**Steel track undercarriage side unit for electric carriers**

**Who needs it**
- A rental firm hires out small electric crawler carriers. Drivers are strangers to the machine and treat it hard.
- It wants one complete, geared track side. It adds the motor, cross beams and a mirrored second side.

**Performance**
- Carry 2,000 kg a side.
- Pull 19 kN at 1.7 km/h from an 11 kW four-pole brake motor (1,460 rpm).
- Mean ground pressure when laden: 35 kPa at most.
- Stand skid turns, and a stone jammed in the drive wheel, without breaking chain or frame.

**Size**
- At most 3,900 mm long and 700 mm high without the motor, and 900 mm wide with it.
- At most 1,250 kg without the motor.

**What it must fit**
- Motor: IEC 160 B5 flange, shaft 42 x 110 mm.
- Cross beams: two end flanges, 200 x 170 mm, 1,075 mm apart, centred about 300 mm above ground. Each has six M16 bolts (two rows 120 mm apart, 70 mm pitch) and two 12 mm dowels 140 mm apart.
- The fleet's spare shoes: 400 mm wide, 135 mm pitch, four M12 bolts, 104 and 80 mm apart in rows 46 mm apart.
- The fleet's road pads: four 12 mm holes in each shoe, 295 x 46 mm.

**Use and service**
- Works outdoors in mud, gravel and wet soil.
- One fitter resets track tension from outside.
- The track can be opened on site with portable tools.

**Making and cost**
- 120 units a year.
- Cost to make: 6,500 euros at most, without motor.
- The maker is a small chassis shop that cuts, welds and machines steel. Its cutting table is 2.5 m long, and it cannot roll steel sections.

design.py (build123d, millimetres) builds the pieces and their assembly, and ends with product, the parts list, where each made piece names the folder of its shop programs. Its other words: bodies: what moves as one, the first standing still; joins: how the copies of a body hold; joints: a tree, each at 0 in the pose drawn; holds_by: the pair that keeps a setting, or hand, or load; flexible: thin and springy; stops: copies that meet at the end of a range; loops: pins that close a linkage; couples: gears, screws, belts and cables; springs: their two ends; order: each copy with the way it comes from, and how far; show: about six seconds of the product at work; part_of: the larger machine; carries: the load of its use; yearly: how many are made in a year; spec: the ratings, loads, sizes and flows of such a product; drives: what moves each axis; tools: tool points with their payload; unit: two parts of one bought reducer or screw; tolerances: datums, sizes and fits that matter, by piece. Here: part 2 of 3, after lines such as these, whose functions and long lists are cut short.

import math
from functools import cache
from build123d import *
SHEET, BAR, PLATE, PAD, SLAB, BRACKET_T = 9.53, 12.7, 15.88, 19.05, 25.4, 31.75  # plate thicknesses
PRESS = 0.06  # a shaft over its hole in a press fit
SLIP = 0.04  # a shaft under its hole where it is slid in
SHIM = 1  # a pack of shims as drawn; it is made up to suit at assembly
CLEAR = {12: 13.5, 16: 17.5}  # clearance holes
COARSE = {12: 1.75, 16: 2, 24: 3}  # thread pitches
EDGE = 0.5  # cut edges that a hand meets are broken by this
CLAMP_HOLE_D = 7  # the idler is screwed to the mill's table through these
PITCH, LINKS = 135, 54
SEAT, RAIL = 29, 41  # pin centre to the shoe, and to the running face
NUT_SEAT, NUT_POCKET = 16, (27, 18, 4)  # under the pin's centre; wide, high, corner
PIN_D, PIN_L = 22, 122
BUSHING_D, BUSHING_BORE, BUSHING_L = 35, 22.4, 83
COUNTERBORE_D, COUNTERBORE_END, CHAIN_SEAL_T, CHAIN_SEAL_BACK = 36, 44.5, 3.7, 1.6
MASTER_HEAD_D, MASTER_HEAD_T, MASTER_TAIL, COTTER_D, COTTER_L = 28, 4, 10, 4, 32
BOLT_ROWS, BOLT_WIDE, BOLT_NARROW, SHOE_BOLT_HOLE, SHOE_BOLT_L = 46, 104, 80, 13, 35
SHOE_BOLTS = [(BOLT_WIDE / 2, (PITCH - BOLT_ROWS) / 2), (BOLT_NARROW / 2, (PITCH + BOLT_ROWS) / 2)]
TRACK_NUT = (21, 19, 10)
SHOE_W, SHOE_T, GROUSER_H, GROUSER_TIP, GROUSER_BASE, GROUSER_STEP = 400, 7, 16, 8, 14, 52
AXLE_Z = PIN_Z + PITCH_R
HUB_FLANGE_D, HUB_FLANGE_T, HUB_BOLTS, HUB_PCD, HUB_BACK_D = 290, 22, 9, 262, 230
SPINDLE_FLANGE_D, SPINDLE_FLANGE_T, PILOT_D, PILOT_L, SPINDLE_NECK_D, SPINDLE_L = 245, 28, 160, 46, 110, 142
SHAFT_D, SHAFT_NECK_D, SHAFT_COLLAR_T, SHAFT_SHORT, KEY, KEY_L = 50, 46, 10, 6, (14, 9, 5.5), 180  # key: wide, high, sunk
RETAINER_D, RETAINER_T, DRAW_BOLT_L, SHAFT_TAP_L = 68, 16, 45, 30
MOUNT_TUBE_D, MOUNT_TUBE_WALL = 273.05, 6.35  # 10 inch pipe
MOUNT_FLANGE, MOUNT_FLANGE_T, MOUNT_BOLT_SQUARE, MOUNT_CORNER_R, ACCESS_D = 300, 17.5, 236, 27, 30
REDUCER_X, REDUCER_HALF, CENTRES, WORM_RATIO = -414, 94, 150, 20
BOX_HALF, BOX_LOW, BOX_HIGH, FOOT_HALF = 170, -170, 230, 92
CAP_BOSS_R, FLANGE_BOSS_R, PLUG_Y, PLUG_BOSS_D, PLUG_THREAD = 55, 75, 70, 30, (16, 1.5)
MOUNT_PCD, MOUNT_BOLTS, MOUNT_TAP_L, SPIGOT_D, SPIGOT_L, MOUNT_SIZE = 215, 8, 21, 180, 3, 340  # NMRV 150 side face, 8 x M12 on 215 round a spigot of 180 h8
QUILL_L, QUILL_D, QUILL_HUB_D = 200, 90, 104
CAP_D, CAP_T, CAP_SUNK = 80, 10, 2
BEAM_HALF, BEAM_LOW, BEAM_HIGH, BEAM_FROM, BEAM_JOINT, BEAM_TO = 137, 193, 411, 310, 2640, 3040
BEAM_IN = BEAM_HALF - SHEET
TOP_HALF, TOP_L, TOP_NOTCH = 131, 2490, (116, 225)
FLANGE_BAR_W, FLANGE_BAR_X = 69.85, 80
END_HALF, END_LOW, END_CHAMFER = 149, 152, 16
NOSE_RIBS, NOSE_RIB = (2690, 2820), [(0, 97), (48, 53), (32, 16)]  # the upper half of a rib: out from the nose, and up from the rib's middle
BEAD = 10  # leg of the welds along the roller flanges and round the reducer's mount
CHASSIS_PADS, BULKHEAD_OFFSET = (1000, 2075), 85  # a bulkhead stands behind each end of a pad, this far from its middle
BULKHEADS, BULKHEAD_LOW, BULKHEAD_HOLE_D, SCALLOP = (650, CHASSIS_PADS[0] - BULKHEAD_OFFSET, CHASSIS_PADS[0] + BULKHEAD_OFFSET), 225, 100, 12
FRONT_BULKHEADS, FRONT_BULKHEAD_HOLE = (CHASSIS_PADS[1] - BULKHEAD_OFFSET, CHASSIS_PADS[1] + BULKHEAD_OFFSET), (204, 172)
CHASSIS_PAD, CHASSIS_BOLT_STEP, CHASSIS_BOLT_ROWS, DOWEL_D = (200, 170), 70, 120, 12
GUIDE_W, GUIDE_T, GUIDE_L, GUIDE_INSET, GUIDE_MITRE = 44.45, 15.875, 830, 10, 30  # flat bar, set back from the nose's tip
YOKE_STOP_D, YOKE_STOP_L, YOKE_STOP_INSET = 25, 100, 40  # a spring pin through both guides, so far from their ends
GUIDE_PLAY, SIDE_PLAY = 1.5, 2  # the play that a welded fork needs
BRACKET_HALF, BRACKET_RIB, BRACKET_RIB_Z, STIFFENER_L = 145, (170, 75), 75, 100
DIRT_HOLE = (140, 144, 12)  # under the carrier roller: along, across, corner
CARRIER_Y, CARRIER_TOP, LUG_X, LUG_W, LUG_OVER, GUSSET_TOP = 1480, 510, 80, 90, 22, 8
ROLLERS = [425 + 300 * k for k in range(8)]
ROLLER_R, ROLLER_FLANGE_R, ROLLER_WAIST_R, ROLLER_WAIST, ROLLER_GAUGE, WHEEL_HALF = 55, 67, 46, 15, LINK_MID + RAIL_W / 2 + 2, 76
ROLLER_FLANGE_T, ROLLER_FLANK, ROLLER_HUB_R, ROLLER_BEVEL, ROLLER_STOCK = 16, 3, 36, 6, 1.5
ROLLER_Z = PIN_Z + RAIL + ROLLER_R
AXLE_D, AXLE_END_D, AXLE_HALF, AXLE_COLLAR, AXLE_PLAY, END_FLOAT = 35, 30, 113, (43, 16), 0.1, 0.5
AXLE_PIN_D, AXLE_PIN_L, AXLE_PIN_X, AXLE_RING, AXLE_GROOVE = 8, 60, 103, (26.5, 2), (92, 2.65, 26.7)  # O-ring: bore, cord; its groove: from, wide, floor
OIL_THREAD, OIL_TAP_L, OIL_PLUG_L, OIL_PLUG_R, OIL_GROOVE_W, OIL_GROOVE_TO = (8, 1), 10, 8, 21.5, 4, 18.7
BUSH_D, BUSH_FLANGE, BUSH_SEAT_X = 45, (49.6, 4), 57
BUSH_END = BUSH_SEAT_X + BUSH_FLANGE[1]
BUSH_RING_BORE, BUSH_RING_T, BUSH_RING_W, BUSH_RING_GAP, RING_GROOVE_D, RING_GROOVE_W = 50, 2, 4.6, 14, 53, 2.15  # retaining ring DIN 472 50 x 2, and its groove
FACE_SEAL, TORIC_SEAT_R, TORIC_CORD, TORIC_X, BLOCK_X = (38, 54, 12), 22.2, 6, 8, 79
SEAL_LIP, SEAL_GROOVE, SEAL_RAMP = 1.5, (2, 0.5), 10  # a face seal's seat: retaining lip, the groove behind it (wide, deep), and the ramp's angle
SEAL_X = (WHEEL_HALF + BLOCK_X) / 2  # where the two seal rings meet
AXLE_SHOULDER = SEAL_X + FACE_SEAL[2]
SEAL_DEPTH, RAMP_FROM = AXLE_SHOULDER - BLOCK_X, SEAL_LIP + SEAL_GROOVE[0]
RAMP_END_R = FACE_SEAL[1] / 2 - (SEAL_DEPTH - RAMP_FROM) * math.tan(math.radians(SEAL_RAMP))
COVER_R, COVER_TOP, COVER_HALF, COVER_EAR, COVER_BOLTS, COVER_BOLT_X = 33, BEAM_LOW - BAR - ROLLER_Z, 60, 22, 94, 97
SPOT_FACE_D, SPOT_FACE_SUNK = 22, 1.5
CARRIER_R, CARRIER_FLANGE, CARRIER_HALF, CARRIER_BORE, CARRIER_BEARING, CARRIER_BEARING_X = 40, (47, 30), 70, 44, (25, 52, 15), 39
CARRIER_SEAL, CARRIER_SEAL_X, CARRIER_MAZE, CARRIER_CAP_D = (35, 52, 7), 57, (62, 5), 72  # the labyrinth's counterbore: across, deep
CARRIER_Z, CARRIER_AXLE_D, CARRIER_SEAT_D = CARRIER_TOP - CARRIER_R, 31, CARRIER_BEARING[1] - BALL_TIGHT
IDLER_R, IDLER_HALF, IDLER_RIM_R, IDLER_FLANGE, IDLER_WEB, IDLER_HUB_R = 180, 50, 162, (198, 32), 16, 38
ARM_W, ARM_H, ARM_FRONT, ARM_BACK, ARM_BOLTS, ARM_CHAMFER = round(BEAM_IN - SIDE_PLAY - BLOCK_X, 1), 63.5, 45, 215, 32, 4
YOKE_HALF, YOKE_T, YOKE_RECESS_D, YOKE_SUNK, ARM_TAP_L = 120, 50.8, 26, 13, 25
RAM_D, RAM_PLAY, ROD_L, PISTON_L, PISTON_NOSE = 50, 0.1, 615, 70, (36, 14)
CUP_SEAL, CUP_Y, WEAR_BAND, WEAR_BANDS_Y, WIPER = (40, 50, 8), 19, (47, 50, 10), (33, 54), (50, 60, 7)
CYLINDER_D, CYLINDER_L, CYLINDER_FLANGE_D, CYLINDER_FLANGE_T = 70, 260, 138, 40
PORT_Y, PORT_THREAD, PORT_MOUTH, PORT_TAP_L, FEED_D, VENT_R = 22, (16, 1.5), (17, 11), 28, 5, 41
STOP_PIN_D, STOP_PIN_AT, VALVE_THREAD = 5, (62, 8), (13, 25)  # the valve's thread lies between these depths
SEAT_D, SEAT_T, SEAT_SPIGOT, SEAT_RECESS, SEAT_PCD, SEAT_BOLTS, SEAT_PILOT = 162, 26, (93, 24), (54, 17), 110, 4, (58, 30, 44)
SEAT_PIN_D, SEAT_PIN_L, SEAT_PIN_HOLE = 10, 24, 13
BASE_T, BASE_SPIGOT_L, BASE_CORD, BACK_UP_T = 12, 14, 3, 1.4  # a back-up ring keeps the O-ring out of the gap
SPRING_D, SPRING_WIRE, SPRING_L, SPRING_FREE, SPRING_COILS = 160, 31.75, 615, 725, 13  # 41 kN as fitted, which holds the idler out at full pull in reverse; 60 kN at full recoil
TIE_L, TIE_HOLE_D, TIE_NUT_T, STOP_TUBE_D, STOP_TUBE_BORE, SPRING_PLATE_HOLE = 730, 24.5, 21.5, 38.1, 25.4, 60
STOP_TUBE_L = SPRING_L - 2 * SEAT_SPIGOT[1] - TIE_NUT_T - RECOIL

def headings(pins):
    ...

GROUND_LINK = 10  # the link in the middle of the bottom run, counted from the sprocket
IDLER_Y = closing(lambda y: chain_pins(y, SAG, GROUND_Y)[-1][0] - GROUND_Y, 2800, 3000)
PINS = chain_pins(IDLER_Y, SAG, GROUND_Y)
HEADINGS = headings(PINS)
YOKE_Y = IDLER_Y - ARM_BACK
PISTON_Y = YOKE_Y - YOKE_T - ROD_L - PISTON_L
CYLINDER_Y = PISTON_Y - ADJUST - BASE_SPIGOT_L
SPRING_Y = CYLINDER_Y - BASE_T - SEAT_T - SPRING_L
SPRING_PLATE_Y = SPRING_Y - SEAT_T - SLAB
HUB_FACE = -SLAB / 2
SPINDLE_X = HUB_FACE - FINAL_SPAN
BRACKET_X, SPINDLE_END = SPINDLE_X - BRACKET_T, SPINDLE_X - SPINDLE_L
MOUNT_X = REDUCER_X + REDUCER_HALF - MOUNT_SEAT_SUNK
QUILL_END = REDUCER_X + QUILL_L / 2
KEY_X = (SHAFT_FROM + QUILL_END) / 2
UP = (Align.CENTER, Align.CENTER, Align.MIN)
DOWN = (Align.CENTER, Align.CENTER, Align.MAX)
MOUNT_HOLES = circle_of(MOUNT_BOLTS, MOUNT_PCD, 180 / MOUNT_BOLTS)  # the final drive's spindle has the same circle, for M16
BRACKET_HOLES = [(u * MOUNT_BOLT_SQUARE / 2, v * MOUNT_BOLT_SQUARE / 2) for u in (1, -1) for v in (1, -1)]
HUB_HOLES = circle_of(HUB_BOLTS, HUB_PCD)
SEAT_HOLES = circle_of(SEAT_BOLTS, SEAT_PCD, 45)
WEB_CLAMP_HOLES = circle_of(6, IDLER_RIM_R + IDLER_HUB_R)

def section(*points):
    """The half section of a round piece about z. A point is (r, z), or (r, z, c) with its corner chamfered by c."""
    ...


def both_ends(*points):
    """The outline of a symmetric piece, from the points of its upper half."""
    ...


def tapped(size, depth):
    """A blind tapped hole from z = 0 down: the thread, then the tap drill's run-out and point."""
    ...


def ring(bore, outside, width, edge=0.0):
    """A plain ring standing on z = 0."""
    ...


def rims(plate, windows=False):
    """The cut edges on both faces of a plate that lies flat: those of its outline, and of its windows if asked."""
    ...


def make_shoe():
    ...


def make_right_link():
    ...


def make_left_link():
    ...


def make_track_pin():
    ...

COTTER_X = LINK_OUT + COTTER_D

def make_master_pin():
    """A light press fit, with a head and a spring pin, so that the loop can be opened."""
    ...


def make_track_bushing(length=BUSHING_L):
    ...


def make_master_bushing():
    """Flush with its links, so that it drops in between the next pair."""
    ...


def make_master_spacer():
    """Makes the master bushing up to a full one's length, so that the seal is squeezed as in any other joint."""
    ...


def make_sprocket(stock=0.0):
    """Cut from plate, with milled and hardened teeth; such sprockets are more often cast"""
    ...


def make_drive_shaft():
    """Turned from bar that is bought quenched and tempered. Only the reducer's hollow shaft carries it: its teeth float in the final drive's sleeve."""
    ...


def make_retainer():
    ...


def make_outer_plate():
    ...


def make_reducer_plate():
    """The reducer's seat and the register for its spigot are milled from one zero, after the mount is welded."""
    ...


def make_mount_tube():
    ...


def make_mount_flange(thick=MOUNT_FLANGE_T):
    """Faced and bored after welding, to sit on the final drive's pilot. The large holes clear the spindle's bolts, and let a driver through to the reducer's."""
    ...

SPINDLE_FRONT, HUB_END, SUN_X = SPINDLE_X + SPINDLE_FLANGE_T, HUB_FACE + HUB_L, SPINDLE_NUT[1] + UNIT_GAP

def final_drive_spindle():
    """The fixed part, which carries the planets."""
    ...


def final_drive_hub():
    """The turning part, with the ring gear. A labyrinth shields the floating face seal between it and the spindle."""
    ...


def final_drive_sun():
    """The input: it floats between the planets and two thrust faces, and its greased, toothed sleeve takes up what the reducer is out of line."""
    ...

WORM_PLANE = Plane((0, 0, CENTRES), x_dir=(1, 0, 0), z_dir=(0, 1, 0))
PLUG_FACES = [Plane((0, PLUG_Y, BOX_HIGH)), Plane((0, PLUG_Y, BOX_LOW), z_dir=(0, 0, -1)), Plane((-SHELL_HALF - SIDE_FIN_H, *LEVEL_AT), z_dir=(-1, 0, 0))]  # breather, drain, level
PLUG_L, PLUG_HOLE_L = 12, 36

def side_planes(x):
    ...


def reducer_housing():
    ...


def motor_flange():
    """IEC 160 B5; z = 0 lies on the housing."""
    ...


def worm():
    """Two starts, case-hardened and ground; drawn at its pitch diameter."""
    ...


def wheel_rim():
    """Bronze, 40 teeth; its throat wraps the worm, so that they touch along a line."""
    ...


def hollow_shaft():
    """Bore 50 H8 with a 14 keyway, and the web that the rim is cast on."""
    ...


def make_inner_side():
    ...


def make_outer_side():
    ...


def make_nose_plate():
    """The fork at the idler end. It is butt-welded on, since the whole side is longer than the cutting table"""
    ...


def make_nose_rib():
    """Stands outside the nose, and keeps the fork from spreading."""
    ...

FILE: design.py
def make_top_plate():
    """It ends just short of the nose's slope, at the length of the cutting table"""
    with BuildPart() as plate:
        with BuildSketch():
            with Locations((BEAM_FROM, 0)):
                Rectangle(TOP_L, 2 * TOP_HALF, align=(Align.MIN, Align.CENTER))
            with Locations((BEAM_FROM + TOP_L, 0)):  # room for the idler
                RectangleRounded(2 * TOP_NOTCH[1], TOP_NOTCH[0], 20, mode=Mode.SUBTRACT)
            with Locations((CARRIER_Y, 0)):  # soil falls through here, so that it cannot wedge the carrier roller
                RectangleRounded(*DIRT_HOLE, mode=Mode.SUBTRACT)
        extrude(amount=SHEET)
    return plate.part


BEAM_TOP = BEAM_HIGH + SHEET


def make_end_plate():
    with BuildPart() as plate:
        with BuildSketch() as outline:
            with Locations((0, END_LOW)):
                Rectangle(2 * END_HALF, BEAM_TOP + 2 - END_LOW, align=(Align.CENTER, Align.MIN))
            chamfer(outline.vertices().group_by(Axis.Y)[-1], END_CHAMFER)
        extrude(amount=SHEET)
    return plate.part


FLANGE_BAR_HOLES = [y + side * COVER_BOLTS / 2 for y in ROLLERS for side in (-1, 1)]


def make_roller_flange():
    """Flat bar; x = 0 is its edge toward the rollers. The holes lie alike from both ends, so it serves on either side."""
    with BuildPart() as bar:
        with Locations((0, BEAM_FROM, 0)):
            Box(FLANGE_BAR_W, BEAM_JOINT - BEAM_FROM, BAR, align=Align.MIN)
        with Locations(*((COVER_BOLT_X - FLANGE_BAR_X, y, BAR) for y in FLANGE_BAR_HOLES)):
            Hole(12 / 2)
    return bar.part


def cross_plate(low=BULKHEAD_LOW):
    with BuildSketch() as outline:
        with Locations((0, low - AXLE_Z)):
            Rectangle(2 * BEAM_IN, BEAM_HIGH - low, align=(Align.CENTER, Align.MIN))
        chamfer(outline.vertices().group_by(Axis.Y)[-1], SCALLOP)
    return outline.sketch


def make_bulkhead():
    with BuildPart() as plate:
        extrude(cross_plate(), SHEET)
        Hole(BULKHEAD_HOLE_D / 2)
    return plate.part


def make_front_bulkhead():
    """Two close the beam's section behind the front chassis pad, and take its moment in a skid turn. The tensioner slides in through them."""
    with BuildPart() as plate:
        extrude(cross_plate(BEAM_LOW), SHEET)
        with BuildSketch():
            SlotOverall(*FRONT_BULKHEAD_HOLE)
        extrude(amount=SHEET, mode=Mode.SUBTRACT)
    return plate.part


def make_spring_plate():
    with BuildPart() as plate:
        extrude(cross_plate(), SLAB)
        Hole(SPRING_PLATE_HOLE / 2)
        with Locations((SEAT_PCD / 2, 0)):
            Hole(SEAT_PIN_HOLE / 2)
    return plate.part


CHASSIS_HOLES = [(k * CHASSIS_BOLT_STEP, way * CHASSIS_BOLT_ROWS / 2) for k in (-1, 0, 1) for way in (1, -1)]
CHASSIS_DOWELS = [(k * CHASSIS_BOLT_STEP, 0) for k in (-1, 1)]


def make_chassis_pad():
    """Takes a cross beam's end flange on six M16 and two dowels. The welding jig holds both pads in one plane by their dowel holes."""
    with BuildPart() as plate:
        with BuildSketch():
            RectangleRounded(*CHASSIS_PAD, 10)
        extrude(amount=PAD)
        with Locations(*CHASSIS_HOLES):
            Hole(16 / 2)
        with Locations(*CHASSIS_DOWELS):
            Hole(DOWEL_D / 2)
    return plate.part


def make_end_stiffener():
    """Lies behind a rib of the drive bracket, and spreads the chain's pull to both sides of the beam."""
    with BuildPart() as plate:
        with BuildSketch():
            Rectangle(2 * BEAM_IN, STIFFENER_L, align=(Align.CENTER, Align.MIN))
        extrude(amount=SHEET)
    return plate.part


def make_idler_guide():
    """The slide block runs on its top; the bevel leads the yoke in. It runs back over the nose's butt weld, which is ground flush under it, and carries the idler's side load into the beam. The hole for the yoke stop is drilled through both guides after welding."""
    half, top, bevel = GUIDE_L / 2, GUIDE_T / 2, GUIDE_T / 2 * math.tan(math.radians(GUIDE_MITRE))
    with BuildPart() as bar:
        with BuildSketch(Plane.YZ):
            Polygon((-half, -top), (half + bevel, -top), (half - bevel, top), (-half, top), align=None)
        extrude(amount=GUIDE_W / 2, both=True)
        with Locations((0, half - YOKE_STOP_INSET, 0)):
            Hole(YOKE_STOP_D / 2)
    return bar.part


def make_drive_bracket():
    joint, half, r = BEAM_FROM - SHEET, (BEAM_HIGH - BEAM_LOW) / 2, BRACKET_HALF
    with BuildPart() as plate:
        with BuildSketch() as outline:
            Polygon(*both_ends((joint, half), (r, r), (-r, r)), align=None)
            fillet(outline.vertices().group_by(Axis.X)[0], BRACKET_HALF - MOUNT_BOLT_SQUARE / 2)
            Circle(PILOT_D / 2, mode=Mode.SUBTRACT)
        extrude(amount=BRACKET_T)
        chamfer(rims(plate), EDGE)
        with Locations(*MOUNT_HOLES, *BRACKET_HOLES):
            Hole(CLEAR[16] / 2)
    return plate.part


def gusset(long, high, tip):
    with BuildPart() as plate:
        with BuildSketch():
            Polygon((0, 0), (long, 0), (long, tip), (tip, high), (0, high), align=None)
        extrude(amount=SHEET)
    return plate.part


def make_bracket_rib():
    """Deep to its end, since a low rib's edge would yield before the plate does."""
    return gusset(*BRACKET_RIB, 60)


def make_carrier_gusset():
    return gusset(TOP_HALF - LUG_X - SHEET, CARRIER_Z + LUG_OVER - GUSSET_TOP - BEAM_TOP, 4)


def make_carrier_lug():
    with BuildPart() as plate:
        with BuildSketch() as outline:
            with Locations((0, LUG_OVER)):
                Rectangle(LUG_W, CARRIER_Z + LUG_OVER - BEAM_TOP, align=(Align.CENTER, Align.MAX))
            fillet(outline.vertices().group_by(Axis.Y)[-1], 6)
            Circle(CLEAR[12] / 2, mode=Mode.SUBTRACT)
        extrude(amount=SHEET)
    return plate.part


def bead_section(wide, high):
    """A slightly crowned fillet weld in the corner at the origin."""
    with BuildSketch() as outline:
        with BuildLine():
            Polyline((0, high), (0, 0), (wide, 0))
            ThreePointArc((wide, 0), (0.6 * wide, 0.6 * high), (0, high))
        make_face()
    return outline.sketch


def straight_bead(wide, high, length):
    with BuildPart() as bead:
        extrude(bead_section(wide, high), length / 2, both=True)
    return bead.part


def ring_bead():
    with BuildPart() as bead:
        revolve(Plane.XZ * Pos(MOUNT_TUBE_D / 2, 0) * bead_section(BEAD, BEAD))
    return bead.part


# ================================================================ rollers and idler
def seal_seat(mouth, way):
    """The seat of a face seal's half, from its mouth in: the toric snaps behind the lip and rolls on the ramp."""
    r, deep = FACE_SEAL[1] / 2, SEAL_GROOVE[1]
    return [(radius, mouth + way * depth) for radius, depth in ((r + 0.5, 0), (r, 0.5), (r, SEAL_LIP), (r + deep, SEAL_LIP), (r + deep, RAMP_FROM), (r, RAMP_FROM), (RAMP_END_R, SEAL_DEPTH))]


def ring_seat():
    """From a bush's seat out to the seal's: the room for its flange, and the groove for the ring that holds it against the thrust of the axle's collar."""
    r, floor, wall = BUSH_RING_BORE / 2, RING_GROOVE_D / 2, BUSH_END + RING_GROOVE_W
    return [(r, BUSH_SEAT_X), (r, BUSH_END), (floor, BUSH_END), (floor, wall), (r, wall), (r, WHEEL_HALF - SEAL_DEPTH)]


WHEEL_BORE = [(BUSH_D / 2, BUSH_SEAT_X, 1), *ring_seat(), *reversed(seal_seat(WHEEL_HALF, -1))]


ROLLER_RIM = (ROLLER_GAUGE + ROLLER_FLANK, ROLLER_GAUGE + ROLLER_FLANGE_T)


def make_roller_half():
    """A bottom roller is two of these forgings, welded on a mandrel in the groove of their bevels, then hardened and ground as one. The flange's back stays as forged."""
    with BuildPart() as half:
        revolve(section((BUSH_D / 2, 0, EDGE), *WHEEL_BORE, (ROLLER_HUB_R, WHEEL_HALF), (ROLLER_FLANGE_R, ROLLER_RIM[1], 2), (ROLLER_FLANGE_R, ROLLER_RIM[0], 1), (ROLLER_R, ROLLER_GAUGE),
                        (ROLLER_R, ROLLER_WAIST + ROLLER_FLANK), (ROLLER_WAIST_R, ROLLER_WAIST, 3), (ROLLER_WAIST_R, 0, ROLLER_BEVEL)))
    return half.part


def make_wheel_axle():
    """Fixed; the collar takes the side thrust. Its two cross holes are drilled in one jig, and clock the covers or slide blocks to each other."""
    r, end, (start, wide, floor) = (AXLE_D - AXLE_PLAY) / 2, (AXLE_END_D - SLIP) / 2, AXLE_GROOVE
    with BuildPart() as axle:
        revolve(section(*both_ends((0, AXLE_HALF), (end, AXLE_HALF, 1), (end, start + wide), (floor / 2, start + wide), (floor / 2, start), (end, start), (end, AXLE_SHOULDER),
                                   (r, AXLE_SHOULDER, 0.5), (r, AXLE_COLLAR[1] / 2), (AXLE_COLLAR[0] / 2, AXLE_COLLAR[1] / 2))))
        with Locations((0, 0, AXLE_PIN_X), (0, 0, -AXLE_PIN_X)):
            Cylinder(AXLE_PIN_D / 2, AXLE_D, rotation=(90, 0, 0), mode=Mode.SUBTRACT)
    return axle.part


def make_wheel_bush():
    inner, r, top = (AXLE_COLLAR[1] + END_FLOAT) / 2, (BUSH_D + PRESS) / 2, BUSH_END
    with BuildPart() as bush:
        revolve(section((AXLE_D / 2, inner, 0.6), (r, inner, 0.8), (r, BUSH_SEAT_X), (BUSH_FLANGE[0] / 2, BUSH_SEAT_X), (BUSH_FLANGE[0] / 2, top, 0.5), (AXLE_D / 2, top, 0.6)))
        Box(OIL_GROOVE_TO, OIL_GROOVE_W, top, align=(Align.MIN, Align.CENTER, Align.MIN), mode=Mode.SUBTRACT)  # takes the oil from the face seal's room to the collar
    return bush.part


def axle_seat(end):
    """What is cut from a piece that holds an axle's end: the bore, the seal's seat, the cross pin's hole and the oil plug's."""
    with BuildPart() as cuts:
        revolve(section((0, BLOCK_X), *seal_seat(BLOCK_X, 1), (AXLE_END_D / 2, AXLE_SHOULDER, 1), (AXLE_END_D / 2, end), (0, end)))
        with Locations((0, 0, AXLE_PIN_X)):
            Cylinder(AXLE_PIN_D / 2, 4 * COVER_R, rotation=(90, 0, 0))
        with Locations((OIL_PLUG_R, 0, end)):
            Cylinder(OIL_THREAD[0] / 2, OIL_TAP_L, align=DOWN)
            Cylinder((OIL_THREAD[0] - OIL_THREAD[1]) / 2, end - AXLE_SHOULDER, align=DOWN)
    return cuts.part


def cover_outline(top=COVER_TOP):
    under = COVER_TOP - COVER_EAR - SPOT_FACE_SUNK
    with BuildSketch() as outline:
        with Locations((0, under)):
            Rectangle(2 * COVER_HALF, top - under, align=(Align.CENTER, Align.MIN))
        SlotCenterPoint((0, COVER_TOP), (0, 0), 2 * COVER_R)
        with Locations((0, top)):
            Rectangle(4 * COVER_HALF, 4 * COVER_R, align=(Align.CENTER, Align.MIN), mode=Mode.SUBTRACT)
        fillet([v for v in outline.vertices() if abs(v.Y - under) < 0.01], 3)
    return outline.sketch


def make_roller_cover():
    with BuildPart() as cover:
        extrude(Pos(0, 0, BLOCK_X) * cover_outline(), AXLE_HALF - BLOCK_X)
        add(axle_seat(AXLE_HALF), mode=Mode.SUBTRACT)
        with Locations(*(Plane((side * COVER_BOLTS / 2, COVER_TOP - COVER_EAR - SPOT_FACE_SUNK, COVER_BOLT_X), z_dir=(0, -1, 0)) for side in (1, -1))):
            CounterBoreHole(CLEAR[12] / 2, SPOT_FACE_D / 2, SPOT_FACE_SUNK)
    return cover.part


def make_carrier_roller():
    (flange_r, flange_w), seat, (maze_d, maze_l) = CARRIER_FLANGE, CARRIER_SEAT_D / 2, CARRIER_MAZE
    with BuildPart() as roller:
        revolve(section(*both_ends((CARRIER_BORE / 2, CARRIER_BEARING_X), (seat, CARRIER_BEARING_X), (seat, CARRIER_HALF - maze_l, 0.5), (maze_d / 2, CARRIER_HALF - maze_l),
                                   (maze_d / 2, CARRIER_HALF), (CARRIER_R, CARRIER_HALF, 2), (CARRIER_R, flange_w / 2), (flange_r, flange_w / 2 - 3))))
    return roller.part


def make_carrier_axle():
    r, end = CARRIER_BEARING[0] / 2, LUG_X - SHIM / 2
    with BuildPart() as axle:
        revolve(section(*both_ends((0, end), (r, end, 1), (r, CARRIER_BEARING_X), (CARRIER_AXLE_D / 2, CARRIER_BEARING_X))))
        with Locations(Pos(0, 0, end), Pos(0, 0, -end) * Rot(180, 0, 0)):
            add(tapped(12, 24), mode=Mode.SUBTRACT)
    return axle.part


def make_carrier_cap():
    """Clamps a bearing's inner ring to the lug. The lip seal runs on its sleeve, behind the grease-packed labyrinth that its steps make with the roller."""
    start, shield, bore = CARRIER_BEARING_X + CARRIER_BEARING[2], CARRIER_HALF + 1, CARRIER_BEARING[0] / 2 + 0.1
    sleeve, step, step_r = CARRIER_SEAL[0] / 2, shield - CARRIER_MAZE[1], CARRIER_MAZE[0] / 2 - 0.5
    with BuildPart() as cap:
        revolve(section((bore, start, 0.5), (CARRIER_AXLE_D / 2, start), (sleeve, CARRIER_SEAL_X), (sleeve, step), (step_r, step), (step_r, shield), (CARRIER_CAP_D / 2, shield),
                        (CARRIER_CAP_D / 2, LUG_X - SHIM, 1), (bore, LUG_X - SHIM, 0.5)))
    return cap.part


def idler_outside(stock=0.0):
    """Half of the idler's outline, from the hub's end over web and tread to the guide flange."""
    flange_r, flange_w = IDLER_FLANGE
    return [(IDLER_HUB_R, WHEEL_HALF + stock), (IDLER_HUB_R + 4, IDLER_WEB / 2, 6), (IDLER_RIM_R - 2, IDLER_WEB / 2, 6), (IDLER_RIM_R + 1, IDLER_HALF),
            (IDLER_R + stock, IDLER_HALF), (IDLER_R + 1.3 * stock, flange_w / 2 + stock), (flange_r - 0.4, flange_w / 2 + stock), (flange_r, 0.5)]


def make_idler():
    with BuildPart() as idler:
        revolve(section(*both_ends(*WHEEL_BORE, *idler_outside())))
        with Locations(*WEB_CLAMP_HOLES):
            Hole(CLAMP_HOLE_D / 2)
    return idler.part


# ================================================================ tensioner
def make_slide_block():
    """One arm of the yoke: it holds an end of the idler's axle, and slides between two guides."""
    with BuildPart() as block:
        with Locations((-ARM_BACK, 0, BLOCK_X)):
            Box(ARM_BACK + ARM_FRONT, ARM_H, ARM_W, align=(Align.MIN, Align.CENTER, Align.MIN))
        chamfer(block.edges().group_by(Axis.Z)[-1], ARM_CHAMFER)  # leads in, and clears the guides' inner welds
        add(axle_seat(BLOCK_X + ARM_W), mode=Mode.SUBTRACT)
        with Locations(*(Plane((-ARM_BACK, side * ARM_BOLTS / 2, BLOCK_X + ARM_W / 2), z_dir=(-1, 0, 0)) for side in (1, -1))):
            add(tapped(12, ARM_TAP_L), mode=Mode.SUBTRACT)
    return block.part


YOKE_HOLES = [(side * (BLOCK_X + ARM_W / 2), way * ARM_BOLTS / 2) for side in (1, -1) for way in (1, -1)]


def make_yoke_bar():
    with BuildPart() as bar:
        Box(2 * YOKE_HALF, ARM_H, YOKE_T, align=UP)
        with Locations((0, 0, YOKE_T)):
            CounterBoreHole(CLEAR[16] / 2, YOKE_RECESS_D / 2, YOKE_SUNK)
            with Locations(*YOKE_HOLES):
                Hole(CLEAR[12] / 2)
    return bar.part


def make_push_rod():
    with BuildPart() as rod:
        Cylinder((RAM_D - RAM_PLAY) / 2, ROD_L, align=UP)
        with Locations((0, 0, ROD_L)):
            add(tapped(16, 30), mode=Mode.SUBTRACT)
        with Locations(Rot(180, 0, 0)):
            add(tapped(12, 20), mode=Mode.SUBTRACT)
    return rod.part


PISTON_GROOVES = [(CUP_Y, CUP_SEAL), *((y, WEAR_BAND) for y in WEAR_BANDS_Y)]


def make_piston():
    r, (nose_d, nose_l) = RAM_D / 2 - 0.2, PISTON_NOSE
    grooves = [point for y, (bore, _, wide) in PISTON_GROOVES for point in ((r, y), (bore / 2, y), (bore / 2, y + wide), (r, y + wide))]
    with BuildPart() as piston:
        revolve(section((0, 0), (nose_d / 2, 0, 1), (nose_d / 2, nose_l), (r, nose_l, 1), *grooves, (r, PISTON_L, 1), (0, PISTON_L)))
        with Locations((0, 0, PISTON_L)):
            add(tapped(12, 20), mode=Mode.SUBTRACT)
    return piston.part


POINT = math.tan(math.radians(90 - 118 / 2))  # slope of a twist drill's point
PORT_CORE_R, PORT_DEEP = (PORT_THREAD[0] - PORT_THREAD[1]) / 2, PORT_TAP_L + 3 * PORT_THREAD[1]
VALVE_SEAT = PORT_DEEP + (PORT_CORE_R - FEED_D / 2) * POINT


def valve_port():
    """From z = 0 down: plain mouth, thread, and the feed hole whose edge is the valve's seat."""
    (mouth_d, mouth_l), r = PORT_MOUTH, PORT_THREAD[0] / 2
    with BuildPart() as hole:
        revolve(section((0, 0), (mouth_d / 2, 0), (mouth_d / 2, -mouth_l), (r, -mouth_l - (mouth_d / 2 - r) * POINT), (r, -PORT_TAP_L), (PORT_CORE_R, -PORT_TAP_L),
                        (PORT_CORE_R, -PORT_DEEP), (FEED_D / 2, -VALVE_SEAT), (FEED_D / 2, -CYLINDER_FLANGE_D / 2), (0, -CYLINDER_FLANGE_D / 2)))
    return hole.part


def make_grease_cylinder():
    """One turn of the valve lets the grease out by the vent, along the barrel and away from the hatch; a pin stops the valve after two."""
    with BuildPart() as cylinder:
        revolve(section((RAM_D / 2, 0, 1), (CYLINDER_FLANGE_D / 2, 0, 1), (CYLINDER_FLANGE_D / 2, CYLINDER_FLANGE_T, 1), (CYLINDER_D / 2, CYLINDER_FLANGE_T, 3), (CYLINDER_D / 2, CYLINDER_L, 1),
                        (WIPER[1] / 2, CYLINDER_L, 0.5), (WIPER[1] / 2, CYLINDER_L - WIPER[2]), (RAM_D / 2, CYLINDER_L - WIPER[2], 1.5)))
        with Locations(Plane((CYLINDER_FLANGE_D / 2, 0, PORT_Y), z_dir=(1, 0, 0))):
            add(valve_port(), mode=Mode.SUBTRACT)
        with Locations((0, 0, CYLINDER_FLANGE_T)):
            with Locations(*SEAT_HOLES):
                Hole(CLEAR[12] / 2)
            with Locations(STOP_PIN_AT):
                Hole(STOP_PIN_D / 2)
            with Locations((VENT_R, 0)):
                Hole(FEED_D / 2, CYLINDER_FLANGE_T - PORT_Y)
    return cylinder.part


BASE_GROOVE = (5, 4 + BACK_UP_T, RAM_D / 2 - 0.8 * BASE_CORD)  # from, wide, floor radius


def make_cylinder_base():
    r, (start, wide, floor) = (RAM_D - RAM_PLAY) / 2, BASE_GROOVE
    with BuildPart() as base:
        revolve(section((0, -BASE_T), (CYLINDER_FLANGE_D / 2, -BASE_T, 1), (CYLINDER_FLANGE_D / 2, 0, 1), (r, 0), (r, start), (floor, start), (floor, start + wide), (r, start + wide),
                        (r, BASE_SPIGOT_L, 1), (0, BASE_SPIGOT_L)))
        with Locations(*SEAT_HOLES):
            Hole(CLEAR[12] / 2)
    return base.part


def make_spring_seat():
    """The spring stands on z = 0; the tie bolt's head lies in the recess."""
    (spigot_d, spigot_l), (recess_d, recess_l), bore = SEAT_SPIGOT, SEAT_RECESS, TIE_HOLE_D / 2
    with BuildPart() as seat:
        revolve(section((recess_d / 2, -SEAT_T, 1), (SEAT_D / 2, -SEAT_T, 1), (SEAT_D / 2, 0, 1), (spigot_d / 2, 0), (spigot_d / 2, spigot_l, 3), (bore, spigot_l),
                        (bore, recess_l - SEAT_T), (recess_d / 2, recess_l - SEAT_T)))
        with Locations(*SEAT_HOLES):
            Hole(12 / 2, SEAT_T)
    return seat.part


def make_rear_seat():
    """Its tapered pilot finds the hole in the spring plate, where the chain's pull keeps it; the tie nuts bear on the pilot's end."""
    (spigot_d, spigot_l), (pilot_d, pilot_l, tip_d), bore = SEAT_SPIGOT, SEAT_PILOT, TIE_HOLE_D / 2
    with BuildPart() as seat:
        revolve(section((bore, -SEAT_T - pilot_l), (tip_d / 2, -SEAT_T - pilot_l), (pilot_d / 2, -SEAT_T - 0.6 * pilot_l), (pilot_d / 2, -SEAT_T), (SEAT_D / 2, -SEAT_T, 1),
                        (SEAT_D / 2, 0, 1), (spigot_d / 2, 0), (spigot_d / 2, spigot_l, 3), (bore, spigot_l)))
        with Locations((SEAT_PCD / 2, 0, 0)):  # a pin here keeps the valve turned to the hatch
            Hole(SEAT_PIN_D / 2, SEAT_T)
    return seat.part


def make_stop_tube():
    return ring(STOP_TUBE_BORE, STOP_TUBE_D, STOP_TUBE_L)


def make_recoil_spring():
    return ring(SPRING_D - 2 * SPRING_WIRE, SPRING_D, SPRING_L)


# ================================================================ bought parts
HEXAGON = {12: (18, 7.5, 10.8), 16: (24, 10, 14.8), 24: (36, 15, TIE_NUT_T)}  # across flats, head, nut
CAP_HEAD = {8: 13, 10: 16, 16: 24}


def hexagon(flats, high):
    with BuildPart() as piece:
        with BuildSketch():
            RegularPolygon(flats / 2, 6, major_radius=False)
        extrude(amount=high)
        revolve(section((0, 0), (0.6 * flats, 0), (0.6 * flats, high - 0.06 * flats), (0.49 * flats, high), (0, high)), mode=Mode.INTERSECT)
    return piece.part


@cache
def hex_bolt(size, length):
    with BuildPart() as bolt:
        add(hexagon(*HEXAGON[size][:2]))
        Cylinder(size / 2, length, align=DOWN)
    return bolt.part


def hex_nut(size):
    with BuildPart() as nut:
        add(hexagon(HEXAGON[size][0], HEXAGON[size][2]))
        Hole(size / 2)
    return nut.part


@cache
def cap_screw(size, length):
    with BuildPart() as screw:
        Cylinder(CAP_HEAD[size] / 2, size, align=UP)
        Cylinder(size / 2, length, align=DOWN)
        with BuildSketch(Plane.XY.offset(size)):
            RegularPolygon((size - 2) / 2, 6, major_radius=False)
        extrude(amount=-0.55 * size, mode=Mode.SUBTRACT)
    return screw.part


def sunk_head(size):
    """What is cut from a bought unit's face to leave a cap screw's head in its counterbore."""
    with BuildPart() as gap:
        Cylinder(CAP_HEAD[size] / 2 + 1, size + 0.5, align=DOWN)
        add(Pos(0, 0, -size - 0.5) * cap_screw(size, size), mode=Mode.SUBTRACT)
    return gap.part


def stud(size, length):
    with BuildPart() as rod:
        Cylinder(size / 2, length, align=DOWN)
    return rod.part


def set_screw(size, length):
    with BuildPart() as screw:
        Cylinder(size / 2, length, align=DOWN)
        with BuildSketch():
            RegularPolygon(size / 4, 6, major_radius=False)
        extrude(amount=-0.4 * size, mode=Mode.SUBTRACT)
    return screw.part


def track_nut():
    with BuildPart() as nut:
        Box(*TRACK_NUT, align=UP)
        Hole(12 / 2)
    return nut.part


def parallel_key(key, length):
    """Along z, its underside at x = 0."""
    with BuildPart() as piece:
        with BuildSketch(Plane.YZ):
            SlotOverall(length, key[0], rotation=90)
        extrude(amount=key[1])
    return piece.part


def shim(bore, outside):
    return ring(bore + 0.2, outside - 0.2, SHIM)


def inner_ring(size):
    return ring(size[0], size[0] + 0.32 * (size[1] - size[0]), size[2], 0.5)


def outer_ring(size):
    return ring(size[0] + 0.32 * (size[1] - size[0]) + 0.6, size[1], size[2], 0.5)

def lip_seal(size):
    bore, outside, width = size[0] / 2, size[1] / 2, size[2]
    with BuildPart() as seal:
        revolve(section((outside, 0), (outside, width), (bore + 1, width), (bore, 2), (bore + 2, 1), (bore + 3, width - 2), (outside - 2, width - 2), (outside - 2, 0)))
    return seal.part


def u_cup(size):
    """Its lips, toward z = 0, are drawn as they stand free."""
    bore, outside, width = size[0] / 2, size[1] / 2, size[2]
    with BuildPart() as seal:
        revolve(section((outside + 0.6, 0), (outside - 0.1, width), (bore, width), (bore - 0.4, 0), (bore + 1.4, 0), ((bore + outside) / 2, width / 2), (outside - 1.2, 0)))
    return seal.part


def track_seal():
    """A back ring that grips the pin, and a lip toward z = 0, drawn as it stands free; the lip folds out into the room round it."""
    bore, outside, back = (PIN_D - 0.5) / 2, (COUNTERBORE_D - 0.5) / 2, CHAIN_SEAL_T - CHAIN_SEAL_BACK
    with BuildPart() as seal:
        revolve(section((bore, CHAIN_SEAL_T), (bore, back), (bore + 1.5, back), (outside - 2.8, 0), (outside - 1.5, 0), (bore + 4.3, back), (outside, back), (outside, CHAIN_SEAL_T)))
    return seal.part


def face_seal_ring():
    """Its lapped face lies on z = 0; the toric, squeezed on its ramp, presses it against its mate."""
    bore, outside, width, slope = FACE_SEAL[0] / 2, FACE_SEAL[1] / 2, FACE_SEAL[2] - 1, math.tan(math.radians(SEAL_RAMP))
    with BuildPart() as seal:
        revolve(section((bore, 0), (outside - 1, 0), (outside - 1, 3), *((TORIC_SEAT_R + (TORIC_X - z) * slope, z) for z in (3, width)), (bore, width)))
    return seal.part


def o_ring(floor, cord):
    with BuildPart() as seal:
        Torus(floor + cord / 2, cord / 2)
    return seal.part


def split_ring(bore, outside, width, gap):
    with BuildPart() as clip:
        add(ring(bore, outside, width))
        Box(outside, gap, 2 * width, align=(Align.MIN, Align.CENTER, Align.MIN), mode=Mode.SUBTRACT)
    return clip.part


def spring_pin(d, length):
    return split_ring(0.6 * d, d + 0.04, length, 0.15 * d)


def end_cap():
    r = CAP_D / 2
    with BuildPart() as cap:
        revolve(section((0, 0), (r, 0, 1), (r, CAP_T), (r - 3, CAP_T), (r - 3, 2.5), (0, 2.5)))
    return cap.part


def breather():
    with BuildPart() as plug:
        add(hexagon(22, 7))
        Cylinder(PLUG_THREAD[0] / 2, PLUG_L, align=DOWN)
        Cylinder(7, 11, align=UP)
        Hole(1.5)
    return plug.part


def sight_glass():
    with BuildPart() as plug:
        add(hexagon(22, 7))
        Cylinder(PLUG_THREAD[0] / 2, PLUG_L, align=DOWN)
        with Locations((0, 0, 7)):
            Hole(7, 1.5)
    return plug.part


def grease_valve():
    """z = 0 is the cylinder's rim. The cone shuts the feed hole, and the stop pin lies in the neck."""
    r, neck, (start, end) = PORT_THREAD[0] / 2, 5, VALVE_THREAD
    with BuildPart() as valve:
        revolve(section((0, -VALVE_SEAT - 1), (FEED_D / 2 - 1, -VALVE_SEAT - 1), (neck, neck - FEED_D / 2 - VALVE_SEAT), (neck, -end), (r, -end), (r, -start), (neck, -start),
                        (neck, 14), (2.4, 14), (2.4, 19), (3.25, 20), (3.25, 22), (2, 24), (0, 24)))
        add(Pos(0, 0, 2) * hexagon(19, 12))
        Hole(1)
    return valve.part


# ================================================================ places
def across(x, y=0.0, z=AXLE_Z, side=1):
    """A piece's z across the track, toward that side, and its y up."""
    return Plane((x, y, z), x_dir=(0, side, 0), z_dir=(side, 0, 0)).location


def along(y, way=1, x=0.0, z=AXLE_Z):
    """A piece's z along the track, and its x across."""
    return Plane((x, y, z), x_dir=(1, 0, 0), z_dir=(0, way, 0)).location


def beside(side, x, y, z):
    """A piece's x outward on that side of the beam, and its y up."""
    return Plane((side * x, y, z), x_dir=(side, 0, 0), z_dir=(0, -side, 0)).location


def on(place, holes, z):
    return [place * Pos(x, y, z) for x, y in holes]


def link_of(k):
    """The place in PINS of link k, counted from the one under the sprocket."""
    return (k - GROUND_LINK) % LINKS


SIDES = (1, -1)
MASTER_JOINTS = (0, LINKS - 1)  # the two ends of the last link, which closes the loop
FLIP = Rot(180, 0, 0)
LINK_PLACES = [Pos(0, *PINS[link_of(k)]) * Rot(HEADINGS[link_of(k)], 0, 0) for k in range(LINKS)]
SHOE_BOLT_PLACES = [place * Pos(side * x, y) for place in LINK_PLACES for side in SIDES for x, y in SHOE_BOLTS]
AXLES = [*((y, ROLLER_Z) for y in ROLLERS), (IDLER_Y, AXLE_Z)]
FACE_SEALS = [across(side * SEAL_X, y, z, side * way) for y, z in AXLES for side in SIDES for way in (-1, 1)]
COVERS = [across(0, y, ROLLER_Z, side) for y in ROLLERS for side in SIDES]
BLOCKS = [across(0, IDLER_Y) * turn for turn in (Rot(0, 0, 0), FLIP)]
HOLDERS = [*((place, AXLE_HALF) for place in COVERS), *((place, BLOCK_X + ARM_W) for place in BLOCKS)]  # each with its outer face
DRIVE = across(0) * Rot(0, 0, -90)
QUILL = across(REDUCER_X) * Rot(0, 0, -90)
REDUCER = Pos(REDUCER_X, 0, AXLE_Z)
WORM_AXIS = REDUCER * WORM_PLANE.location
PLUGS = [REDUCER * face.location for face in PLUG_FACES]
OUTER_PLATE = across(REDUCER_X - REDUCER_HALF, side=-1)
CARRIER = [across(0, CARRIER_Y, CARRIER_Z, side) for side in SIDES]
GUIDE_X, GUIDE_Y, GUIDE_Z = BEAM_IN - GUIDE_W / 2, BEAM_TO - GUIDE_INSET - GUIDE_L / 2, ARM_H / 2 + GUIDE_PLAY + GUIDE_T / 2
GUSSET_Y = LUG_W / 2 - 10
CYLINDER = along(CYLINDER_Y)
FRONT_SEAT = along(SPRING_Y + SPRING_L, -1)
TIE_HEAD = SEAT_RECESS[1] - SEAT_T

if __name__ == "__main__":
    shoe, left_link, right_link, track_pin, track_bushing = make_shoe(), make_left_link(), make_right_link(), make_track_pin(), make_track_bushing()
    chain_seal, master_spacer, shoe_nut = track_seal(), make_master_spacer(), track_nut()
    master_pin, master_bushing, cotter = make_master_pin(), make_master_bushing(), spring_pin(COTTER_D, COTTER_L)
    nose_plate, roller_flange, idler_guide, bracket_rib = make_nose_plate(), make_roller_flange(), make_idler_guide(), make_bracket_rib()
    bulkhead, front_bulkhead = make_bulkhead(), make_front_bulkhead()
    nose_rib, chassis_pad, end_stiffener, carrier_lug, carrier_gusset = make_nose_rib(), make_chassis_pad(), make_end_stiffener(), make_carrier_lug(), make_carrier_gusset()
    flange_bead, top_bead = straight_bead(BEAD, BEAD, BEAM_JOINT - BEAM_FROM), straight_bead(BEAM_HALF - TOP_HALF, SHEET, TOP_L)
    roller_half, wheel_axle, wheel_bush, roller_cover, slide_block = make_roller_half(), make_wheel_axle(), make_wheel_bush(), make_roller_cover(), make_slide_block()
    face_seal, toric, oil_plug = face_seal_ring(), o_ring(TORIC_SEAT_R, TORIC_CORD), set_screw(OIL_THREAD[0], OIL_PLUG_L)
    axle_pin, axle_ring = spring_pin(AXLE_PIN_D, AXLE_PIN_L), o_ring(AXLE_RING[0] / 2, AXLE_RING[1])
    bush_ring = split_ring(RING_GROOVE_D - 2 * BUSH_RING_W, RING_GROOVE_D, BUSH_RING_T, BUSH_RING_GAP)
    carrier_cap, carrier_seal, tie_nut, wear_band = make_carrier_cap(), lip_seal((CARRIER_SEAL[0] - 0.6, *CARRIER_SEAL[1:])), hex_nut(24), split_ring(*WEAR_BAND, 2)
    assembly = Compound(children=[
        *[place * shoe for place in LINK_PLACES],  # Shoe
        *[place * left_link for place in LINK_PLACES],  # Left link
        *[place * right_link for place in LINK_PLACES],  # Right link
        *[place * across(0, 0, 0) * track_pin for place in LINK_PLACES[1:-1]],  # Track pin
        *[place * across(0, PITCH, 0) * track_bushing for place in LINK_PLACES[:-2]],  # Track bushing
        *[place * across(side * (COUNTERBORE_END - CHAIN_SEAL_T), 0, 0, side) * chain_seal for place in LINK_PLACES for side in SIDES],  # Chain seal
        *[place * Pos(0, 0, -SEAT - SHOE_T) * FLIP * hex_bolt(12, SHOE_BOLT_L) for place in SHOE_BOLT_PLACES],  # Shoe bolt
        *[place * Pos(0, 0, -NUT_SEAT) * shoe_nut for place in SHOE_BOLT_PLACES],  # Track nut
        *[LINK_PLACES[k] * across(0, 0, 0) * master_pin for k in MASTER_JOINTS],  # Master pin
        *[LINK_PLACES[k - 1] * across(0, PITCH, 0) * master_bushing for k in MASTER_JOINTS],  # Master bushing
        *[LINK_PLACES[k] * across(side * BUSHING_L / 2, 0, 0, -side) * master_spacer for k in MASTER_JOINTS for side in SIDES],  # Master spacer
        *[LINK_PLACES[k] * Pos(COTTER_X, 0, -COTTER_L / 2) * cotter for k in MASTER_JOINTS],  # Spring pin

        across(BEAM_IN, z=0) * make_outer_side(),  # Outer side-1
        across(-BEAM_HALF, z=0) * make_inner_side(),  # Inner side-1
        *[across(x, z=0) * nose_plate for x in (BEAM_IN, -BEAM_HALF)],  # Nose plate
        Pos(0, 0, BEAM_HIGH) * Rot(0, 0, 90) * make_top_plate(),  # Top plate-1
        *[beside(side, BEAM_HALF, y + side * SHEET / 2, BEAM_LOW + NOSE_RIB[0][1]) * nose_rib for side in SIDES for y in NOSE_RIBS],  # Nose rib
        along(BEAM_FROM, -1, z=0) * make_end_plate(),  # End plate-1
        Pos(FLANGE_BAR_X, 0, BEAM_LOW - BAR) * roller_flange,  # Roller flange-1
        Pos(-FLANGE_BAR_X, BEAM_FROM + BEAM_JOINT, BEAM_LOW - BAR) * Rot(0, 0, 180) * roller_flange,  # Roller flange-2
        *[beside(side, BEAM_HALF, (BEAM_FROM + BEAM_JOINT) / 2, BEAM_LOW) * flange_bead for side in SIDES],  # Flange weld
        *[beside(side, TOP_HALF, BEAM_FROM + TOP_L / 2, BEAM_HIGH) * top_bead for side in SIDES],  # Top weld
        *[along(y + SHEET / 2, -1) * bulkhead for y in BULKHEADS],  # Bulkhead
        *[along(y + SHEET / 2, -1) * front_bulkhead for y in FRONT_BULKHEADS],  # Front bulkhead
        *[across(-BEAM_HALF, y, side=-1) * chassis_pad for y in CHASSIS_PADS],  # Chassis pad
        *[Pos(0, BEAM_FROM, AXLE_Z + way * BRACKET_RIB_Z - SHEET / 2) * end_stiffener for way in SIDES],  # End stiffener
        along(SPRING_PLATE_Y + SLAB, -1) * make_spring_plate(),  # Spring plate-1
        *[Pos(side * GUIDE_X, GUIDE_Y, AXLE_Z + way * GUIDE_Z) * Rot(0, 90 + 90 * way, 0) * idler_guide for side in SIDES for way in SIDES],  # Idler guide
        *[Pos(side * GUIDE_X, GUIDE_Y + GUIDE_L / 2 - YOKE_STOP_INSET, AXLE_Z - YOKE_STOP_L / 2) * spring_pin(YOKE_STOP_D, YOKE_STOP_L) for side in SIDES],  # Yoke stop
        across(BRACKET_X) * make_drive_bracket(),  # Drive bracket-1
        *[Pos(SPINDLE_X, BEAM_FROM - SHEET, AXLE_Z + way * BRACKET_RIB_Z - SHEET / 2) * Rot(0, 0, -90) * bracket_rib for way in SIDES],  # Bracket rib
        *[place * Pos(0, 0, LUG_X) * carrier_lug for place in CARRIER],  # Carrier lug
        *[beside(side, LUG_X + SHEET, CARRIER_Y + way * GUSSET_Y + side * SHEET / 2, BEAM_TOP) * carrier_gusset for side in SIDES for way in SIDES],  # Carrier gusset

        *[across(0, y, ROLLER_Z, side) * roller_half for y in ROLLERS for side in SIDES],  # Roller half
        *[across(0, y, z) * wheel_axle for y, z in AXLES],  # Wheel axle
        *[across(0, y, z, side) * wheel_bush for y, z in AXLES for side in SIDES],  # Wheel bush
        *[across(side * BUSH_END, y, z, side) * bush_ring for y, z in AXLES for side in SIDES],  # Bush ring
        *[place * face_seal for place in FACE_SEALS],  # Face seal
        *[place * Pos(0, 0, TORIC_X) * toric for place in FACE_SEALS],  # Toric
        *[place * Pos(0, 0, AXLE_GROOVE[0] + AXLE_GROOVE[1] / 2) * axle_ring for place, _ in HOLDERS],  # Axle O-ring
        *[place * Pos(0, AXLE_PIN_L / 2, AXLE_PIN_X) * Rot(90, 0, 0) * axle_pin for place, _ in HOLDERS],  # Axle pin
        *[place * Pos(OIL_PLUG_R, 0, face) * oil_plug for place, face in HOLDERS],  # Oil plug
        *[place * roller_cover for place in COVERS],  # Roller cover
        *[Pos(side * COVER_BOLT_X, y, BEAM_LOW - BAR - COVER_EAR) * FLIP * hex_bolt(12, 35) for y in FLANGE_BAR_HOLES for side in SIDES],  # Roller bolt

        CARRIER[0] * make_carrier_roller(),  # Carrier roller-1
        CARRIER[0] * make_carrier_axle(),  # Carrier axle-1
        *[place * Pos(0, 0, CARRIER_BEARING_X) * inner_ring(CARRIER_BEARING) for place in CARRIER],  # Carrier bearing inner
        *[place * Pos(0, 0, CARRIER_BEARING_X) * outer_ring(CARRIER_BEARING) for place in CARRIER],  # Carrier bearing outer
        *[place * Pos(0, 0, CARRIER_SEAL_X + CARRIER_SEAL[2]) * FLIP * carrier_seal for place in CARRIER],  # Carrier seal
        *[place * carrier_cap for place in CARRIER],  # Carrier cap
        *[place * Pos(0, 0, LUG_X - SHIM) * shim(CARRIER_BEARING[0], 35) for place in CARRIER],  # Carrier shim
        *[place * Pos(0, 0, LUG_X + SHEET) * hex_bolt(12, 30) for place in CARRIER],  # Carrier bolt

        across(0, IDLER_Y) * make_idler(),  # Idler-1
        *[place * slide_block for place in BLOCKS],  # Slide block
        along(YOKE_Y - YOKE_T) * make_yoke_bar(),  # Yoke bar-1
        *[place * FLIP * hex_bolt(12, 70) for place in on(along(YOKE_Y), YOKE_HOLES, -YOKE_T)],  # Yoke bolt
        along(YOKE_Y - YOKE_SUNK) * cap_screw(16, 60),  # Rod screw-1
        along(PISTON_Y + PISTON_L) * make_push_rod(),  # Push rod-1
        along(PISTON_Y + PISTON_L - 15, -1) * stud(12, 30),  # Piston stud-1
        along(PISTON_Y) * make_piston(),  # Piston-1
        along(PISTON_Y + CUP_Y) * u_cup(CUP_SEAL),  # Cup seal-1
        *[along(PISTON_Y + y) * wear_band for y in WEAR_BANDS_Y],  # Wear band
        CYLINDER * make_grease_cylinder(),  # Grease cylinder-1
        along(CYLINDER_Y + CYLINDER_L, -1) * lip_seal((RAM_D - 1, *WIPER[1:])),  # Wiper-1
        CYLINDER * make_cylinder_base(),  # Cylinder base-1
        along(CYLINDER_Y + BASE_GROOVE[0]) * split_ring(2 * BASE_GROOVE[2], RAM_D, BACK_UP_T, 0.5),  # Back-up ring-1
        along(CYLINDER_Y + BASE_GROOVE[0] + (BASE_GROOVE[1] + BACK_UP_T) / 2) * o_ring(BASE_GROOVE[2], BASE_CORD),  # Base O-ring-1
        across(CYLINDER_FLANGE_D / 2, CYLINDER_Y + PORT_Y) * grease_valve(),  # Grease valve-1
        CYLINDER * Pos(*STOP_PIN_AT) * spring_pin(STOP_PIN_D, CYLINDER_FLANGE_T),  # Valve stop pin-1
        *[place * hex_bolt(12, 70) for place in on(CYLINDER, SEAT_HOLES, CYLINDER_FLANGE_T)],  # Cylinder bolt
        FRONT_SEAT * make_spring_seat(),  # Spring seat-1
        along(SPRING_Y) * make_rear_seat(),  # Rear seat-1
        along(SPRING_Y) * Pos(SEAT_PCD / 2, 0, -SEAT_T - SEAT_PIN_L / 2) * spring_pin(SEAT_PIN_D, SEAT_PIN_L),  # Seat pin-1
        along(SPRING_Y) * make_recoil_spring(),  # Recoil spring-1
        FRONT_SEAT * Pos(0, 0, TIE_HEAD) * FLIP * hex_bolt(24, TIE_L),  # Tie bolt-1
        FRONT_SEAT * Pos(0, 0, SEAT_SPIGOT[1]) * make_stop_tube(),  # Stop tube-1
        FRONT_SEAT * Pos(0, 0, SEAT_SPIGOT[1] + STOP_TUBE_L) * tie_nut,  # Tie nut-1
        *[along(SPRING_Y - SEAT_T - SEAT_PILOT[1] - k * TIE_NUT_T, -1) * tie_nut for k in (0, 1)],  # Tie nut

        DRIVE * Pos(0, 0, HUB_FACE) * make_sprocket(),  # Sprocket-1
        *[place * hex_bolt(16, 45) for place in on(DRIVE, HUB_HOLES, HUB_FACE + SLAB)],  # Hub bolt
        DRIVE * final_drive_hub(),  # Final drive hub-1
        DRIVE * final_drive_spindle(),  # Final drive spindle-1
        DRIVE * final_drive_sun(),  # Final drive sun-1
        *[place * FLIP * hex_bolt(16, 55) for place in on(DRIVE, MOUNT_HOLES, BRACKET_X)],  # Spindle bolt
        DRIVE * make_drive_shaft(),  # Drive shaft-1
        DRIVE * Pos(SHAFT_D / 2 - KEY[2], 0, KEY_X) * parallel_key(KEY, KEY_L),  # Drive key-1
        across(QUILL_END - QUILL_L, side=-1) * make_retainer(),  # Retainer-1
        across(QUILL_END - QUILL_L - RETAINER_T, side=-1) * hex_bolt(16, DRAW_BOLT_L),  # Draw bolt-1

        across(BRACKET_X - MOUNT_FLANGE_T) * make_mount_flange(),  # Mount flange-1
        across(MOUNT_X + PLATE) * make_mount_tube(),  # Mount tube-1
        across(MOUNT_X + PLATE) * ring_bead(),  # Mount weld-1
        across(MOUNT_X) * make_reducer_plate(),  # Reducer plate-1
        *[place * hex_bolt(16, 50) for place in on(across(0), BRACKET_HOLES, SPINDLE_X)],  # Bracket bolt
        OUTER_PLATE * make_outer_plate(),  # Outer plate-1
        *[place * hex_bolt(12, 30) for plate in (across(MOUNT_X), OUTER_PLATE) for place in on(plate, MOUNT_HOLES, PLATE)],  # Mount bolt

        REDUCER * reducer_housing(),  # Reducer housing-1
        QUILL * hollow_shaft(),  # Hollow shaft-1
        QUILL * wheel_rim(),  # Wheel rim-1
        WORM_AXIS * Rot(0, 0, 90) * worm(),  # Worm-1
        WORM_AXIS * Pos(0, 0, CAP_SUNK - BOX_HALF) * end_cap(),  # Worm cap-1
        WORM_AXIS * Pos(0, 0, BOX_HALF) * motor_flange(),  # Motor flange-1
        PLUGS[0] * breather(),  # Breather-1
        PLUGS[1] * set_screw(PLUG_THREAD[0], PLUG_L),  # Drain plug-1
        PLUGS[2] * sight_glass(),  # Level plug-1
    ])


# ================================================================ the product
def copies(piece, last, first=1):
    return [f"{piece}-{k}" for k in range(first, last + 1)]


def nth(piece, k, count):
    """The copies that belong to the k-th of several like groups."""
    return copies(piece, count * (k + 1), count * k + 1)


def made(material, finish, *names, **more):
    return {name: {"folder": name.lower().replace(" ", "_"), "material": material, "finish": finish, **more} for name in names}


def thread(male, size, start, end, pitch=None):
    return {"male": male, "d": size, "pitch": pitch or COARSE[size], "from": [0, 0, start], "to": [0, 0, end]}


def unit(sold_as, *parts):
    """The parts of one bought unit, each as (name, material, finish, grams)."""
    return {name: {"bought": sold_as, "material": material, "finish": finish, "grams": grams, **({"threads": UNIT_THREADS[name]} if name in UNIT_THREADS else {})}
            for name, material, finish, grams in parts}


def tapped_circle(size, holes, place, depth):
    return [{**thread(False, size, 0, 0), "from": list(at.position), "to": list((at * Pos(0, 0, -depth)).position)} for at in on(place, holes, 0)]


UNIT_THREADS = {"Reducer housing": [hole for plane in side_planes(REDUCER_HALF) for hole in tapped_circle(12, MOUNT_HOLES, plane.location, MOUNT_TAP_L)],
                "Final drive spindle": tapped_circle(16, MOUNT_HOLES, Pos(0, 0, SPINDLE_FRONT), SPINDLE_FLANGE_T),
                "Final drive hub": tapped_circle(16, HUB_HOLES, Pos(0, 0, HUB_FACE), HUB_FLANGE_T)}


def rubber(sold_as, grams, material="rubber NBR"):
    return {"bought": sold_as, "material": material, "finish": "black rubber", "grams": grams}


def steel(sold_as, finish="steel", **more):
    return {"bought": sold_as, "material": "steel C45", "finish": finish, **more}


def pin_of(k):
    return f"Master pin-{MASTER_JOINTS.index(k) + 1}" if k in MASTER_JOINTS else f"Track pin-{k}"


def bushing_of(k):
    joint = (k + 1) % LINKS
    return f"Master bushing-{MASTER_JOINTS.index(joint) + 1}" if joint in MASTER_JOINTS else f"Track bushing-{joint}"


def links_of(k):
    return [f"Right link-{k + 1}", f"Left link-{k + 1}"]


def link_body(k):
    master = [name for n, joint in enumerate(MASTER_JOINTS) if joint == k for name in (f"Spring pin-{n + 1}", *nth("Master spacer", n, 2))]
    return [*links_of(k), f"Shoe-{k + 1}", pin_of(k), bushing_of(k), *nth("Chain seal", k, 2), *nth("Shoe bolt", k, 4), *nth("Track nut", k, 4), *master]


def bends(pins):
    """The angle of each joint, from the link before it."""
    ways = headings(pins)
    return [(ways[link_of(k)] - ways[link_of(k - 1)] + 180) % 360 - 180 for k in range(LINKS)]


BENDS, BEND_RANGE = bends(PINS), (-8, 36)


def chain_joint(k):
    """The joints run out both ways from the link on the floor; the master link's second pin closes the loop."""
    ahead = k > GROUND_LINK
    near, far = (k, k + 1) if ahead else (k + 1, k)
    return {"name": f"pin {k}", "type": "hinge", "on": f"link {near}", "moves": f"link {far}", "at": [0, *PINS[link_of(k)]], "axis": [1 if ahead else -1, 0, 0],
            "range": [round(end - BENDS[k], 2) for end in BEND_RANGE], "limp": True}
